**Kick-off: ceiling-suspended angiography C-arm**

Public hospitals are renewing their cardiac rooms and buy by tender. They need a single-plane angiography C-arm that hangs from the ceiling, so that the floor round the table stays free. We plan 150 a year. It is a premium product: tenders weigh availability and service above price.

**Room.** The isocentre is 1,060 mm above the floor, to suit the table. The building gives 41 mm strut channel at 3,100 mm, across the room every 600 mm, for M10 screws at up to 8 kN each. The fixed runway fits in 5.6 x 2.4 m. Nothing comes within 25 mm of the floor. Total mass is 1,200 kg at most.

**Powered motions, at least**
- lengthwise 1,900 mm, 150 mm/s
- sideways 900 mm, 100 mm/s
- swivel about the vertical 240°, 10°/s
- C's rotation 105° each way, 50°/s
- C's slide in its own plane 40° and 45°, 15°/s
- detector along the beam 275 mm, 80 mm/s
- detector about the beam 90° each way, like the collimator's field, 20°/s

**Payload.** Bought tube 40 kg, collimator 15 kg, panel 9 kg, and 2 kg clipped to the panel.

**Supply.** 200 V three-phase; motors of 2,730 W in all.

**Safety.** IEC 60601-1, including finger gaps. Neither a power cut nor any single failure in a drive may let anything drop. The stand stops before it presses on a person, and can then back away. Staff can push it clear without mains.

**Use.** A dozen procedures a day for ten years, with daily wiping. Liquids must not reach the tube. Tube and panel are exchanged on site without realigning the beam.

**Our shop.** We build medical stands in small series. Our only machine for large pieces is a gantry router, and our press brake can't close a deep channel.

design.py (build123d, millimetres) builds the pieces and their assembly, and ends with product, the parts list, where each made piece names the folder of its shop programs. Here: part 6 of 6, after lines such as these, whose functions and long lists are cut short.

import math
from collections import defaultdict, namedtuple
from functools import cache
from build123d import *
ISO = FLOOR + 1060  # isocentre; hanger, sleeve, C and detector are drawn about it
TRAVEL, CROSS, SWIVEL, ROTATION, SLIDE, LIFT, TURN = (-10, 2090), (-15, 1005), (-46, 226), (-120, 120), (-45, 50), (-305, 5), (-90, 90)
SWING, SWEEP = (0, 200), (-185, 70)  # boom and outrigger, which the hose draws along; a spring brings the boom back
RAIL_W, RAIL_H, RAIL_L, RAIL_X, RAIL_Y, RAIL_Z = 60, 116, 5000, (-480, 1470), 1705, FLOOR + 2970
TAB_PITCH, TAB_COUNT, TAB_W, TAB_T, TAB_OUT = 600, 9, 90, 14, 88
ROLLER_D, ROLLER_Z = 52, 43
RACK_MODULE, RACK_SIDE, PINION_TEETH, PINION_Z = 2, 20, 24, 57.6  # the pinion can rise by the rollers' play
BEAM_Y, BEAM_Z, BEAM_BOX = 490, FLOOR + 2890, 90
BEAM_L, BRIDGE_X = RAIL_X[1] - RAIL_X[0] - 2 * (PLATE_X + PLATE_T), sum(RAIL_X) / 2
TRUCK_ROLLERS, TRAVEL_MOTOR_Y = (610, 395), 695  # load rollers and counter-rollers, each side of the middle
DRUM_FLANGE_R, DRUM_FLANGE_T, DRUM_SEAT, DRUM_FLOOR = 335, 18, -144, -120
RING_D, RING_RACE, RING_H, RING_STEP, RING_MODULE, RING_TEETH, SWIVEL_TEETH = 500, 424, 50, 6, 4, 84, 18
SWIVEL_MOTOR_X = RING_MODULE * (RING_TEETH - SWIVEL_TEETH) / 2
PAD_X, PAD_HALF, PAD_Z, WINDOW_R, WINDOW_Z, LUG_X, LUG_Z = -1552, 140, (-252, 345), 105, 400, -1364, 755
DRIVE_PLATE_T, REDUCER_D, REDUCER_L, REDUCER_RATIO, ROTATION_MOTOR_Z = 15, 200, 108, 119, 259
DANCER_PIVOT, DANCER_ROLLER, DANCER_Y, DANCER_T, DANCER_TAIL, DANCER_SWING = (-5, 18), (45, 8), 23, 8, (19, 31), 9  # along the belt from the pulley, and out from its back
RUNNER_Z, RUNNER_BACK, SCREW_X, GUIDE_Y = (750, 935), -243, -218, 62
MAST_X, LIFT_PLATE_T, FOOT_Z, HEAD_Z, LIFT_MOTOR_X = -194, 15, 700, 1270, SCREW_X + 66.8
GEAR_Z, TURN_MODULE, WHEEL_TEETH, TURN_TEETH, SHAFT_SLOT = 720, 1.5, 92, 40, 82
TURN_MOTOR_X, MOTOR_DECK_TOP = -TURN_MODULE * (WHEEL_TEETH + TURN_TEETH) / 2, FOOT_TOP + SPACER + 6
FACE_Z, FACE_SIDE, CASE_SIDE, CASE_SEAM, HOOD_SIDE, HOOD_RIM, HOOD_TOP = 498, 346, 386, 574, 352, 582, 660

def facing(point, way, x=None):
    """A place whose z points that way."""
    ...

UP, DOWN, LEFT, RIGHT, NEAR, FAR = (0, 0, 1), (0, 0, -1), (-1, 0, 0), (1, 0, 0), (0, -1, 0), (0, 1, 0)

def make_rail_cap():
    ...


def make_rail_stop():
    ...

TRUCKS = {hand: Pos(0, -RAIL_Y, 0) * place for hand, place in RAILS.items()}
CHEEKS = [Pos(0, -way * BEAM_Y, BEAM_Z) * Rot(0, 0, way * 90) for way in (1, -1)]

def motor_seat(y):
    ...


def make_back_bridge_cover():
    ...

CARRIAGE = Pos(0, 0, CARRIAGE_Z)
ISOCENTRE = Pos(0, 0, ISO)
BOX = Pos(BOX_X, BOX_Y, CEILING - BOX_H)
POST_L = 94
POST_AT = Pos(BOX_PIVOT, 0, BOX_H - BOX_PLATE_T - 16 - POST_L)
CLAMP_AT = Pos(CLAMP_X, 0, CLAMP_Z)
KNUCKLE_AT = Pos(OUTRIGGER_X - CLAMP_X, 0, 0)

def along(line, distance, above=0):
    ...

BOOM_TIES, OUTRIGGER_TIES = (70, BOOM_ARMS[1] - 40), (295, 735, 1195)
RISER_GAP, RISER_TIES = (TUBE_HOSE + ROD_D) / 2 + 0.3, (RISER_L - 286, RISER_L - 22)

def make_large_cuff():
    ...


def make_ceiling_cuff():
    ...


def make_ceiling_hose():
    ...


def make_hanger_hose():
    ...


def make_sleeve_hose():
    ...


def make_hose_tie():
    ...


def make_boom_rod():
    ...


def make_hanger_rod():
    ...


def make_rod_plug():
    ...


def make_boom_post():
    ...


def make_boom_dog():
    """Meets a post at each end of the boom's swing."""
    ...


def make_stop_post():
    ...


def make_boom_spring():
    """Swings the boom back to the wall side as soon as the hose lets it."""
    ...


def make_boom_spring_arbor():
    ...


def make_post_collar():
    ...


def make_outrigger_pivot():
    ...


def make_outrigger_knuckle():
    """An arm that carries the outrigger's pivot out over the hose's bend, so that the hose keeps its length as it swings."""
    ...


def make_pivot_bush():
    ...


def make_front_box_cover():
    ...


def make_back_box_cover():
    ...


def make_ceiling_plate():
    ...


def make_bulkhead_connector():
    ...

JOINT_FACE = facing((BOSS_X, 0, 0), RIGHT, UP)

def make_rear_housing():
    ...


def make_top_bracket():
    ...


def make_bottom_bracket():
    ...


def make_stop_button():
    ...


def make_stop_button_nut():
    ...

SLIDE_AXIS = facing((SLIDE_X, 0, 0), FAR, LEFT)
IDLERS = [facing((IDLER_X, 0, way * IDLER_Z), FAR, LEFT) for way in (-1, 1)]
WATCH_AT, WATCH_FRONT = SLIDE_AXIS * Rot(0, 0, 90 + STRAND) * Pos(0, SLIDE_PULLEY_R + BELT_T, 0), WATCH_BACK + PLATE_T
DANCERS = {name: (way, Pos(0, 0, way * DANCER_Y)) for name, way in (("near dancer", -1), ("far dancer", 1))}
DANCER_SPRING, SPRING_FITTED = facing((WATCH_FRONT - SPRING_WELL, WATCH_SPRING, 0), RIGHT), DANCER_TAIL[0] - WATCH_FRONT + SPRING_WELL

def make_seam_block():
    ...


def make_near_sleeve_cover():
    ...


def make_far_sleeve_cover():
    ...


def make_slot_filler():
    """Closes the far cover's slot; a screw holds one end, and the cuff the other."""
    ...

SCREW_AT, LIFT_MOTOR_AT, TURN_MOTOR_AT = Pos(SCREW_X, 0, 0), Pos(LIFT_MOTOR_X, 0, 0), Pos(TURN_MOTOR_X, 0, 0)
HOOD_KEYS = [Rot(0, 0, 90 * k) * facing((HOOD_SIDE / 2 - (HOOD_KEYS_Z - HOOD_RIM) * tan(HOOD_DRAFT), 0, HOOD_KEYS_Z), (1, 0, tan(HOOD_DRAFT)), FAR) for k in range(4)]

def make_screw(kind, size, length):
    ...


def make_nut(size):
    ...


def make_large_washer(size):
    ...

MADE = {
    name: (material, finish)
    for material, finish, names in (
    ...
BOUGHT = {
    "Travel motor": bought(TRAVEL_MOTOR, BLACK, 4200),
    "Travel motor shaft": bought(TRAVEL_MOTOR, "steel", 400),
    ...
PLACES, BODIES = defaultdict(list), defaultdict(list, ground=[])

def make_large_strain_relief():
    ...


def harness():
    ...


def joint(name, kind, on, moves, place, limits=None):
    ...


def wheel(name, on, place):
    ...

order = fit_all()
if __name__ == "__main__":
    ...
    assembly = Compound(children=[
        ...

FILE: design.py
        PLACES["Back bridge cover"][0] * make_back_bridge_cover(),  # Back bridge cover-1
        *[place * make_rail_stop() for place in PLACES["Rail stop"]],  # Rail stop
        *[place * make_rail_cap() for place in PLACES["Rail cap"]],  # Rail cap
        PLACES["Far sleeve cover"][0] * make_far_sleeve_cover(),  # Far sleeve cover-1
        PLACES["Slot filler"][0] * make_slot_filler(),  # Slot filler-1
        PLACES["Seam block"][0] * make_seam_block(),  # Seam block-1
        PLACES["Near sleeve cover"][0] * make_near_sleeve_cover(),  # Near sleeve cover-1
        PLACES["Top bracket"][0] * make_top_bracket(),  # Top bracket-1
        PLACES["Bottom bracket"][0] * make_bottom_bracket(),  # Bottom bracket-1
        PLACES["Rear housing"][0] * make_rear_housing(),  # Rear housing-1
        PLACES["Stop button"][0] * make_stop_button(),  # Stop button-1
        PLACES["Stop button nut"][0] * make_stop_button_nut(),  # Stop button nut-1
        PLACES["Outrigger pivot"][0] * make_outrigger_pivot(),  # Outrigger pivot-1
        PLACES["Hanger rod"][0] * make_hanger_rod(),  # Hanger rod-1
        *[place * make_rod_plug() for place in PLACES["Rod plug"]],  # Rod plug
        PLACES["Outrigger knuckle"][0] * make_outrigger_knuckle(),  # Outrigger knuckle-1
        *[place * make_pivot_bush() for place in PLACES["Pivot bush"]],  # Pivot bush
        PLACES["Large cuff"][0] * make_large_cuff(),  # Large cuff-1
        *[place * make_large_strain_relief() for place in PLACES["Large strain relief"]],  # Large strain relief
        PLACES["Pivot washer"][0] * make_large_washer(8),  # Pivot washer-1
        PLACES["Hanger hose"][0] * make_hanger_hose(),  # Hanger hose-1
        *[place * make_hose_tie() for place in PLACES["Hose tie"]],  # Hose tie
        PLACES["Sleeve hose"][0] * make_sleeve_hose(),  # Sleeve hose-1
        PLACES["Front box cover"][0] * make_front_box_cover(),  # Front box cover-1
        PLACES["Ceiling cuff"][0] * make_ceiling_cuff(),  # Ceiling cuff-1
        PLACES["Back box cover"][0] * make_back_box_cover(),  # Back box cover-1
        *[place * make_nut(5) for place in PLACES["Nut"]],  # Nut
        *[place * make_nut(6) for place in PLACES["Nut M6"]],  # Nut M6
        *[place * make_nut(8) for place in PLACES["Nut M8"]],  # Nut M8
        PLACES["Post collar"][0] * make_post_collar(),  # Post collar-1
        PLACES["Ceiling plate"][0] * make_ceiling_plate(),  # Ceiling plate-1
        PLACES["Bulkhead connector"][0] * make_bulkhead_connector(),  # Bulkhead connector-1
        PLACES["Boom post"][0] * make_boom_post(),  # Boom post-1
        PLACES["Boom dog"][0] * make_boom_dog(),  # Boom dog-1
        *[place * make_stop_post() for place in PLACES["Stop post"]],  # Stop post
        PLACES["Boom spring"][0] * make_boom_spring(),  # Boom spring-1
        PLACES["Boom spring arbor"][0] * make_boom_spring_arbor(),  # Boom spring arbor-1
        PLACES["Boom rod"][0] * make_boom_rod(),  # Boom rod-1
        PLACES["Ceiling hose"][0] * make_ceiling_hose(),  # Ceiling hose-1
        *[place * make_screw("Button screw", 4, 10) for place in PLACES["Button screw M4x10"]],  # Button screw M4x10
        *[place * make_screw("Button screw", 4, 12) for place in PLACES["Button screw M4x12"]],  # Button screw M4x12
        *[place * make_screw("Button screw", 5, 8) for place in PLACES["Button screw M5x8"]],  # Button screw M5x8
        *[place * make_screw("Button screw", 5, 10) for place in PLACES["Button screw M5x10"]],  # Button screw M5x10
        *[place * make_screw("Button screw", 5, 12) for place in PLACES["Button screw M5x12"]],  # Button screw M5x12
        *[place * make_screw("Button screw", 5, 16) for place in PLACES["Button screw M5x16"]],  # Button screw M5x16
        *[place * make_screw("Cap screw", 3, 6) for place in PLACES["Cap screw M3x6"]],  # Cap screw M3x6
        *[place * make_screw("Cap screw", 4, 10) for place in PLACES["Cap screw M4x10"]],  # Cap screw M4x10
        *[place * make_screw("Cap screw", 4, 20) for place in PLACES["Cap screw M4x20"]],  # Cap screw M4x20
        *[place * make_screw("Cap screw", 4, 25) for place in PLACES["Cap screw M4x25"]],  # Cap screw M4x25
        *[place * make_screw("Cap screw", 5, 10) for place in PLACES["Cap screw M5x10"]],  # Cap screw M5x10
        *[place * make_screw("Cap screw", 5, 12) for place in PLACES["Cap screw M5x12"]],  # Cap screw M5x12
        *[place * make_screw("Cap screw", 5, 14) for place in PLACES["Cap screw M5x14"]],  # Cap screw M5x14
        *[place * make_screw("Cap screw", 5, 16) for place in PLACES["Cap screw M5x16"]],  # Cap screw M5x16
        *[place * make_screw("Cap screw", 5, 20) for place in PLACES["Cap screw M5x20"]],  # Cap screw M5x20
        *[place * make_screw("Cap screw", 5, 30) for place in PLACES["Cap screw M5x30"]],  # Cap screw M5x30
        *[place * make_screw("Cap screw", 5, 40) for place in PLACES["Cap screw M5x40"]],  # Cap screw M5x40
        *[place * make_screw("Cap screw", 5, 70) for place in PLACES["Cap screw M5x70"]],  # Cap screw M5x70
        *[place * make_screw("Cap screw", 6, 20) for place in PLACES["Cap screw M6x20"]],  # Cap screw M6x20
        *[place * make_screw("Cap screw", 6, 25) for place in PLACES["Cap screw M6x25"]],  # Cap screw M6x25
        *[place * make_screw("Cap screw", 6, 30) for place in PLACES["Cap screw M6x30"]],  # Cap screw M6x30
        *[place * make_screw("Cap screw", 6, 35) for place in PLACES["Cap screw M6x35"]],  # Cap screw M6x35
        *[place * make_screw("Cap screw", 8, 20) for place in PLACES["Cap screw M8x20"]],  # Cap screw M8x20
        *[place * make_screw("Cap screw", 8, 25) for place in PLACES["Cap screw M8x25"]],  # Cap screw M8x25
        *[place * make_screw("Cap screw", 8, 30) for place in PLACES["Cap screw M8x30"]],  # Cap screw M8x30
        *[place * make_screw("Cap screw", 8, 35) for place in PLACES["Cap screw M8x35"]],  # Cap screw M8x35
        *[place * make_screw("Cap screw", 8, 50) for place in PLACES["Cap screw M8x50"]],  # Cap screw M8x50
        *[place * make_screw("Cap screw", 8, 65) for place in PLACES["Cap screw M8x65"]],  # Cap screw M8x65
        *[place * make_screw("Cap screw", 10, 30) for place in PLACES["Cap screw M10x30"]],  # Cap screw M10x30
        *[place * make_screw("Cap screw", 10, 35) for place in PLACES["Cap screw M10x35"]],  # Cap screw M10x35
        *[place * make_screw("Cap screw", 10, 40) for place in PLACES["Cap screw M10x40"]],  # Cap screw M10x40
        *[place * make_screw("Cap screw", 10, 45) for place in PLACES["Cap screw M10x45"]],  # Cap screw M10x45
        *[place * make_screw("Cap screw", 10, 75) for place in PLACES["Cap screw M10x75"]],  # Cap screw M10x75
        *[place * make_screw("Cap screw", 10, 90) for place in PLACES["Cap screw M10x90"]],  # Cap screw M10x90
        PLACES["Cap screw M12x25"][0] * make_screw("Cap screw", 12, 25),  # Cap screw M12x25-1
        *[place * make_screw("Cap screw", 12, 45) for place in PLACES["Cap screw M12x45"]],  # Cap screw M12x45
        *[place * make_screw("Cap screw", 12, 60) for place in PLACES["Cap screw M12x60"]],  # Cap screw M12x60
        *[place * make_screw("Set screw", 4, 5) for place in PLACES["Set screw M4x5"]],  # Set screw M4x5
        *[place * make_screw("Set screw", 5, 6) for place in PLACES["Set screw M5x6"]],  # Set screw M5x6
        PLACES["Set screw M5x12"][0] * make_screw("Set screw", 5, 12),  # Set screw M5x12-1
        PLACES["Set screw M6x10"][0] * make_screw("Set screw", 6, 10),  # Set screw M6x10-1
        *[place * make_screw("Set screw", 8, 10) for place in PLACES["Set screw M8x10"]],  # Set screw M8x10
        PLACES["Set screw M8x30"][0] * make_screw("Set screw", 8, 30),  # Set screw M8x30-1
        PLACES["Set screw M8x35"][0] * make_screw("Set screw", 8, 35),  # Set screw M8x35-1
        *[place * make_screw("Sunk screw", 4, 20) for place in PLACES["Sunk screw M4x20"]],  # Sunk screw M4x20
        *[place * make_screw("Sunk screw", 5, 16) for place in PLACES["Sunk screw M5x16"]],  # Sunk screw M5x16
        *[place * make_screw("Sunk screw", 5, 25) for place in PLACES["Sunk screw M5x25"]],  # Sunk screw M5x25
        *[place * make_screw("Sunk screw", 5, 30) for place in PLACES["Sunk screw M5x30"]],  # Sunk screw M5x30
        *[place * make_screw("Sunk screw", 6, 20) for place in PLACES["Sunk screw M6x20"]],  # Sunk screw M6x20
        *[place * make_screw("Sunk screw", 6, 25) for place in PLACES["Sunk screw M6x25"]],  # Sunk screw M6x25
        *[place * make_screw("Sunk screw", 6, 40) for place in PLACES["Sunk screw M6x40"]],  # Sunk screw M6x40
        *[place * make_screw("Sunk screw", 8, 25) for place in PLACES["Sunk screw M8x25"]],  # Sunk screw M8x25
        *[place * make_screw("Sunk screw", 10, 30) for place in PLACES["Sunk screw M10x30"]],  # Sunk screw M10x30
        *[place * make_screw("Sunk screw", 10, 40) for place in PLACES["Sunk screw M10x40"]],  # Sunk screw M10x40
    ])

    product = {
        "name": "Ceiling-suspended angiography C-arm",
        "yearly": 150,
        "pieces": {**{name: {"folder": name.lower().replace(" ", "_"), "material": material, "finish": finish} for name, (material, finish) in MADE.items()}, "Stop board": {"folder": "stop_board", "material": "FR4", "finish": "green plastic"}, **BOUGHT},
        "bodies": BODIES,
        "stands": False,
        "mounted": [*(f"Rail tab-{k + 1}" for k in range(2 * TAB_COUNT)), "Ceiling plate-1"],
        "joins": [
            *([f"Dowel-{k + 1}", holder, "press"] for k, holder in enumerate(["Sleeve frame-1"] * 4 + ["Tube cradle-1", "Tube cradle-2"])),
            *([f"Large bearing outer-{k + 1}", f"Idler-{k // 2 + 1}", "press"] for k in range(4)),
            *([f"Pivot bush-{k}", "Outrigger knuckle-1", "press"] for k in (1, 2)),
            ["Small grommet-1", "C beam-1", "press"],
            ["Liner bush-1", "Cable liner-1", "press"],
            ["Large grommet-1", "Drive plate-1", "press"],
            ["Small bearing inner-1", "Ball screw-1", "press"],
            ["Small bearing outer-2", "Lift head-1", "press"],
            ["Large bearing inner-5", "Slide shaft-1", "press"],
            ["Cheek grommet-1", "Far sleeve cheek-1", "press"],
            ["Hub strain relief-1", "Rotation hub-1", "press"],
            *([f"Rod plug-{k + 1}", f"{name} rod-1", "press"] for k, name in enumerate(("Tube", "Hanger", "Boom"))),
            ["Tube rod-1", "Tube hatch-1", "weld"],
            *([f"Plate bed-{k}", "Hanger-1", "glue"] for k in (1, 2)),
            ["Neck floor-1", "Neck cover-1", "glue"],
            ["Cable liner-1", "Rotation hub-1", "glue"],
            *([name, "Collimator cap-1", "glue"] for name in ("Proximity electrode-1", "Cap electrode-1", "Cap gasket-1")),
            ["Case electrode-1", "Detector case-1", "glue"],
            ["Hatch gasket-1", "Tube hatch-1", "glue"],
            ["Post collar-1", "Front box cover-1", "glue"],
            *([f"Key pad-{k + 1}", cover, "glue"] for k, cover in enumerate(["Detector hood-1"] * len(HOOD_KEYS) + ["Rear housing-1"])),
            ["Sleeve hose-1", "Small cuff-2", "snap"],
            ["Tube hose-1", "Small cuff-1", "snap"],
            *([f"Small hose tie-{k + 1}", held, "tie"] for k in range(len(RISER_TIES)) for held in ("Tube rod-1", "Tube hose-1")),
            *([f"Hose tie-{k + 1}", held, "tie"] for k, pair in enumerate([("Hanger rod-1", "Hanger hose-1")] * len(OUTRIGGER_TIES) + [("Boom rod-1", "Ceiling hose-1")] * len(BOOM_TIES)) for held in pair),
        ],
        "joints": [
            joint("lengthwise", "slide", "ground", "bridge", facing((BRIDGE_X, 0, RAIL_Z + ROLLER_Z), FAR), TRAVEL),
            joint("sideways", "slide", "bridge", "carriage", facing((0, 0, BEAM_Z + ROLLER_Z), RIGHT), CROSS),
            joint("swivel", "hinge", "carriage", "hanger", CARRIAGE * Pos(0, 0, DRUM_SEAT - RING_H / 2), SWIVEL),
            joint("rotation", "hinge", "hanger", "sleeve", ISOCENTRE * JOINT_FACE, ROTATION),
            joint("slide", "hinge", "sleeve", "c", facing((0, 0, ISO), FAR), SLIDE),
            joint("lift", "slide", "c", "lift", ISOCENTRE * SCREW_AT * Pos(0, 0, RUNNER_Z[0]), LIFT),
            joint("turn", "hinge", "lift", "detector", ISOCENTRE * Pos(0, 0, FOOT_Z - 8), TURN),
            # The hose swings boom and outrigger in their bearings. The parked stand is in the way of the boom's loop, and that loop in the outrigger's, so both have their whole range only once it has driven off.
            {**joint("outrigger", "hinge", "hanger", "outrigger", ISOCENTRE * CLAMP_AT * KNUCKLE_AT, SWEEP), "holds_by": "load", "after": {"lengthwise": TRAVEL[1]}},
            {**joint("boom", "hinge", "ground", "boom", BOX * POST_AT * Pos(0, 0, POST_L), SWING), "holds_by": "load", "after": {"lengthwise": TRAVEL[1]}},
            *(joint(name, "hinge", "sleeve", name, ISOCENTRE * WATCH_AT * place * Pos(DANCER_PIVOT), (-DANCER_SWING, 0)) for name, (_, place) in DANCERS.items()),
            wheel("travel pinion", "bridge", TRUCKS[1] * motor_seat(TRAVEL_MOTOR_Y)),
            wheel("cross pinion", "carriage", CHEEKS[1] * motor_seat(0)),
            wheel("swivel pinion", "carriage", CARRIAGE * Pos(SWIVEL_MOTOR_X, 0, DRUM_FLOOR)),
            wheel("reducer input", "hanger", facing((PAD_X, 0, ISO), RIGHT)),
            wheel("rotation rotor", "hanger", facing((PAD_X, 0, ISO + ROTATION_MOTOR_Z), RIGHT)),
            wheel("slide pulley", "sleeve", ISOCENTRE * SLIDE_AXIS),
            *(wheel(f"idler {k + 1}", "sleeve", ISOCENTRE * place) for k, place in enumerate(IDLERS)),
            wheel("lift screw", "lift", ISOCENTRE * SCREW_AT * Pos(0, 0, GEAR_Z)),
            wheel("lift rotor", "lift", ISOCENTRE * LIFT_MOTOR_AT * Pos(0, 0, MOTOR_DECK_TOP)),
            wheel("turn pinion", "lift", ISOCENTRE * TURN_MOTOR_AT * Pos(0, 0, MOTOR_DECK_TOP)),
        ],
        "stops": [
            {"joint": name, "at": at, "between": pair}
            for name, limits, pairs in (
                ("lengthwise", TRAVEL, (["Buffer-5", "Rail stop-1"], ["Buffer-6", "Rail stop-2"])),
                ("sideways", CROSS, (["Carriage cheek-1", "Buffer-3"], ["Carriage cheek-1", "Buffer-8"])),
                ("swivel", SWIVEL, (["Small buffer-5", "Swivel stop-2"], ["Small buffer-6", "Swivel stop-3"])),
                ("boom", SWING, (["Boom dog-1", "Stop post-1"], ["Boom dog-1", "Stop post-2"])),
                ("lift", LIFT, (["Buffer-2", "Lift runner-1"], ["Buffer-1", "Lift runner-1"])),
                *((dancer, [-DANCER_SWING], [[f"Belt dancer-{k + 1}", "Sensor bar-1"]]) for k, dancer in enumerate(DANCERS)),
            )
            for at, pair in zip(limits, pairs)
        ],
        "followers": [{"joint": name, "between": [f"Dancer roller-{k + 1}", f"Belt loop-{2 - k}"], "toward": -1} for k, name in enumerate(DANCERS)],
        "springs": [
            {"copy": f"Dancer spring-{k + 1}", "from": ["sleeve", along(place, 0)], "to": [name, along(place, SPRING_FITTED)]}
            for k, (name, place) in enumerate(zip(DANCERS, PLACES["Dancer spring"]))
        ],
        "couples": [
            {"follows": "travel pinion", "drive": "lengthwise", "ratio": -360 / (math.pi * RACK_MODULE * PINION_TEETH), "between": ["Rack pinion-2", "Long rack-1"]},
            {"follows": "cross pinion", "drive": "sideways", "ratio": -360 / (math.pi * RACK_MODULE * PINION_TEETH), "between": ["Rack pinion-1", "Short rack-1"]},
            {"follows": "swivel pinion", "drive": "swivel", "ratio": RING_TEETH / SWIVEL_TEETH, "between": ["Swivel pinion-1", "Slewing gear ring-1"]},
            {"follows": "reducer input", "drive": "rotation", "ratio": -REDUCER_RATIO, "between": ["Reducer input-1", "Reducer output-1"], "unit": True},
            {"follows": "rotation rotor", "drive": "reducer input", "between": ["Motor pulley-1", "Reducer pulley-1"], "belt": "Rotation belt-1"},
            # The belts are open, with their ends on the C; the idlers that they wrap run free
            *({"follows": "slide pulley", "drive": "slide", "between": ["Slide pulley-1", f"Slide belt-{k}"], "belt": f"Belt loop-{k}"} for k in (1, 2)),
            {"follows": "lift screw", "drive": "lift", "ratio": 360 / 5, "between": ["Ball screw-1", "Ball nut-1"], "unit": True},
            {"follows": "lift rotor", "drive": "lift screw", "between": ["Lift pulley-1", "Screw pulley-1"], "belt": "Lift belt-1"},
            {"follows": "turn pinion", "drive": "turn", "ratio": -WHEEL_TEETH / TURN_TEETH, "between": ["Turn pinion-1", "Turn wheel-1"]},
        ],
        # Weight asks 650 N m of the rotation, 710 N m of the slide and 360 N of the lift; reaching working speed in half a second adds 220 N m, 100 N m and 25 N.
        "drives": [
            {"joint": "lengthwise", "by": ["Travel motor-2", "Travel motor shaft-2"], "rated": 2200, "peak": 4000, "speed": 150, "brake": True},
            {"joint": "sideways", "by": ["Travel motor-1", "Travel motor shaft-1"], "rated": 2200, "peak": 4000, "speed": 100, "brake": True},
            {"joint": "swivel", "by": ["Swivel motor-1", "Swivel motor shaft-1"], "rated": 480, "peak": 760, "speed": 10, "brake": True},
            {"joint": "rotation", "by": ["Rotation motor-1", "Rotation rotor-1"], "rated": 750, "peak": 1900, "speed": 50, "brake": True},
            {"joint": "slide", "by": ["Slide gearmotor-1", "Slide gearmotor hub-1"], "rated": 1150, "peak": 2300, "speed": 15, "brake": True},
            {"joint": "lift", "by": ["Lift motor-1", "Lift rotor-1"], "rated": 660, "peak": 1900, "speed": 80, "brake": True},
            {"joint": "turn", "by": ["Turn motor-1", "Turn motor shaft-1"], "rated": 15, "peak": 30, "speed": 20, "brake": True},
        ],
        # Tube, collimator and panel are the payload, and are drawn; this is the allowance for a clip-on grid or drape.
        "tools": [{"on": "Flat panel-1", "at": (0, 0, ISO + FACE_Z), "payload_kg": 2}],
        # Supply, from the cabinets to the bulkhead connector in the ceiling box:
        #   200 V three-phase, 9 A (3 kVA), through a 16 A breaker and two stop contactors in series to seven servo amplifiers. Each feeds its motor, 24 V brake and encoder by one hybrid cable:
        #     12 mm, 1 mm2: rotation (6 A, 17 A peak). 9 mm, 0.5 mm2: lengthwise, sideways, swivel and slide (2.7 A, 8 A peak). 7 mm, 0.25 mm2: lift (3 A peak) and turn (1.5 A peak);
        #     beyond the connector on the C these two run as a power and an encoder lead of 4.5 mm each.
        #   24 V with a battery, fused at 8 A: three stop boards, flat panel with its data, collimator, and, each on a cable, an output and an input of its own,
        #     the brakes and encoders on reducer, slide pulley and ball screw, the four limit sensors and the two belt sensors.
        #     The battery also feeds the controller, the encoders of lengthwise, sideways and swivel, and the control side of their amplifiers, which reads them, on a fuse of their own.
        #     A belt sensor is on only while its belt is taut. If one goes off, or the encoder on reducer, slide pulley or ball screw disagrees with its motor's, all brakes close.
        #   Emergency stop: each of the button's two contacts feeds a force-guided relay of the board in the rear housing. Both channels and the relays' feedback go to a safety relay,
        #     which tests them for shorts, has the amplifiers brake, drops both contactors and all brakes, and stays off until it is reset.
        #   Collision: the board in the neck takes the panel's touch face and the foil round the detector case, the board on the collimator the two foils in the cap.
        #     Their contacts go to the controller, not to the contactors: it brakes under power (30 mm from full rotation speed; the foils see 60), blocks the approach, and lets every axis back away.
        #     It stops likewise when a motor's current leaves what weight and motion ask.
        #   Keys, through the boards: those on the detector hood run lift and turn. Those on the rear housing, while held, lift the brakes of lengthwise, sideways and swivel from the battery,
        #     so that the stand can be pushed clear after a stop or a mains failure.
        #     The controller stops these three axes, driven or pushed, before a hose rod can meet the hose's loop. A new press lifts the brakes again, until the stand moves nearer.
        #   Generator: two 75 kV cables (14 mm) and the anode drive (7 mm). Cooler: two 10 mm hoses.
        #   Protective earth: a 4 mm2 wire to a lug of its own on bridge, drum, hanger, sleeve, tube and lift; the connector's frame earths the ceiling box.
        "cables": harness(),
        "order": order,
        "show": [
            {"move": {"lengthwise": 800, "sideways": 400, "swivel": 25, "boom": 4, "outrigger": 15}, "seconds": 2},
            {"move": {"lift": -200, "turn": 90, "rotation": 45, "slide": -30}, "seconds": 1.2},
            {"move": {"rotation": 100, "slide": 0, "lift": 0, "turn": 0}, "seconds": 1},
            {"move": {"rotation": -100}, "seconds": 1.6, "steady": True},
            {"move": {"rotation": -30, "slide": 30, "lift": -200}, "seconds": 1},
            {"move": {"lengthwise": 0, "sideways": 0, "swivel": 0, "boom": 0, "outrigger": 0, "rotation": 0, "slide": 0, "lift": 0}, "seconds": 1.6},
        ],
        "spec": {"grams": 1000000, "volts": 200, "watts": 2730},
    }
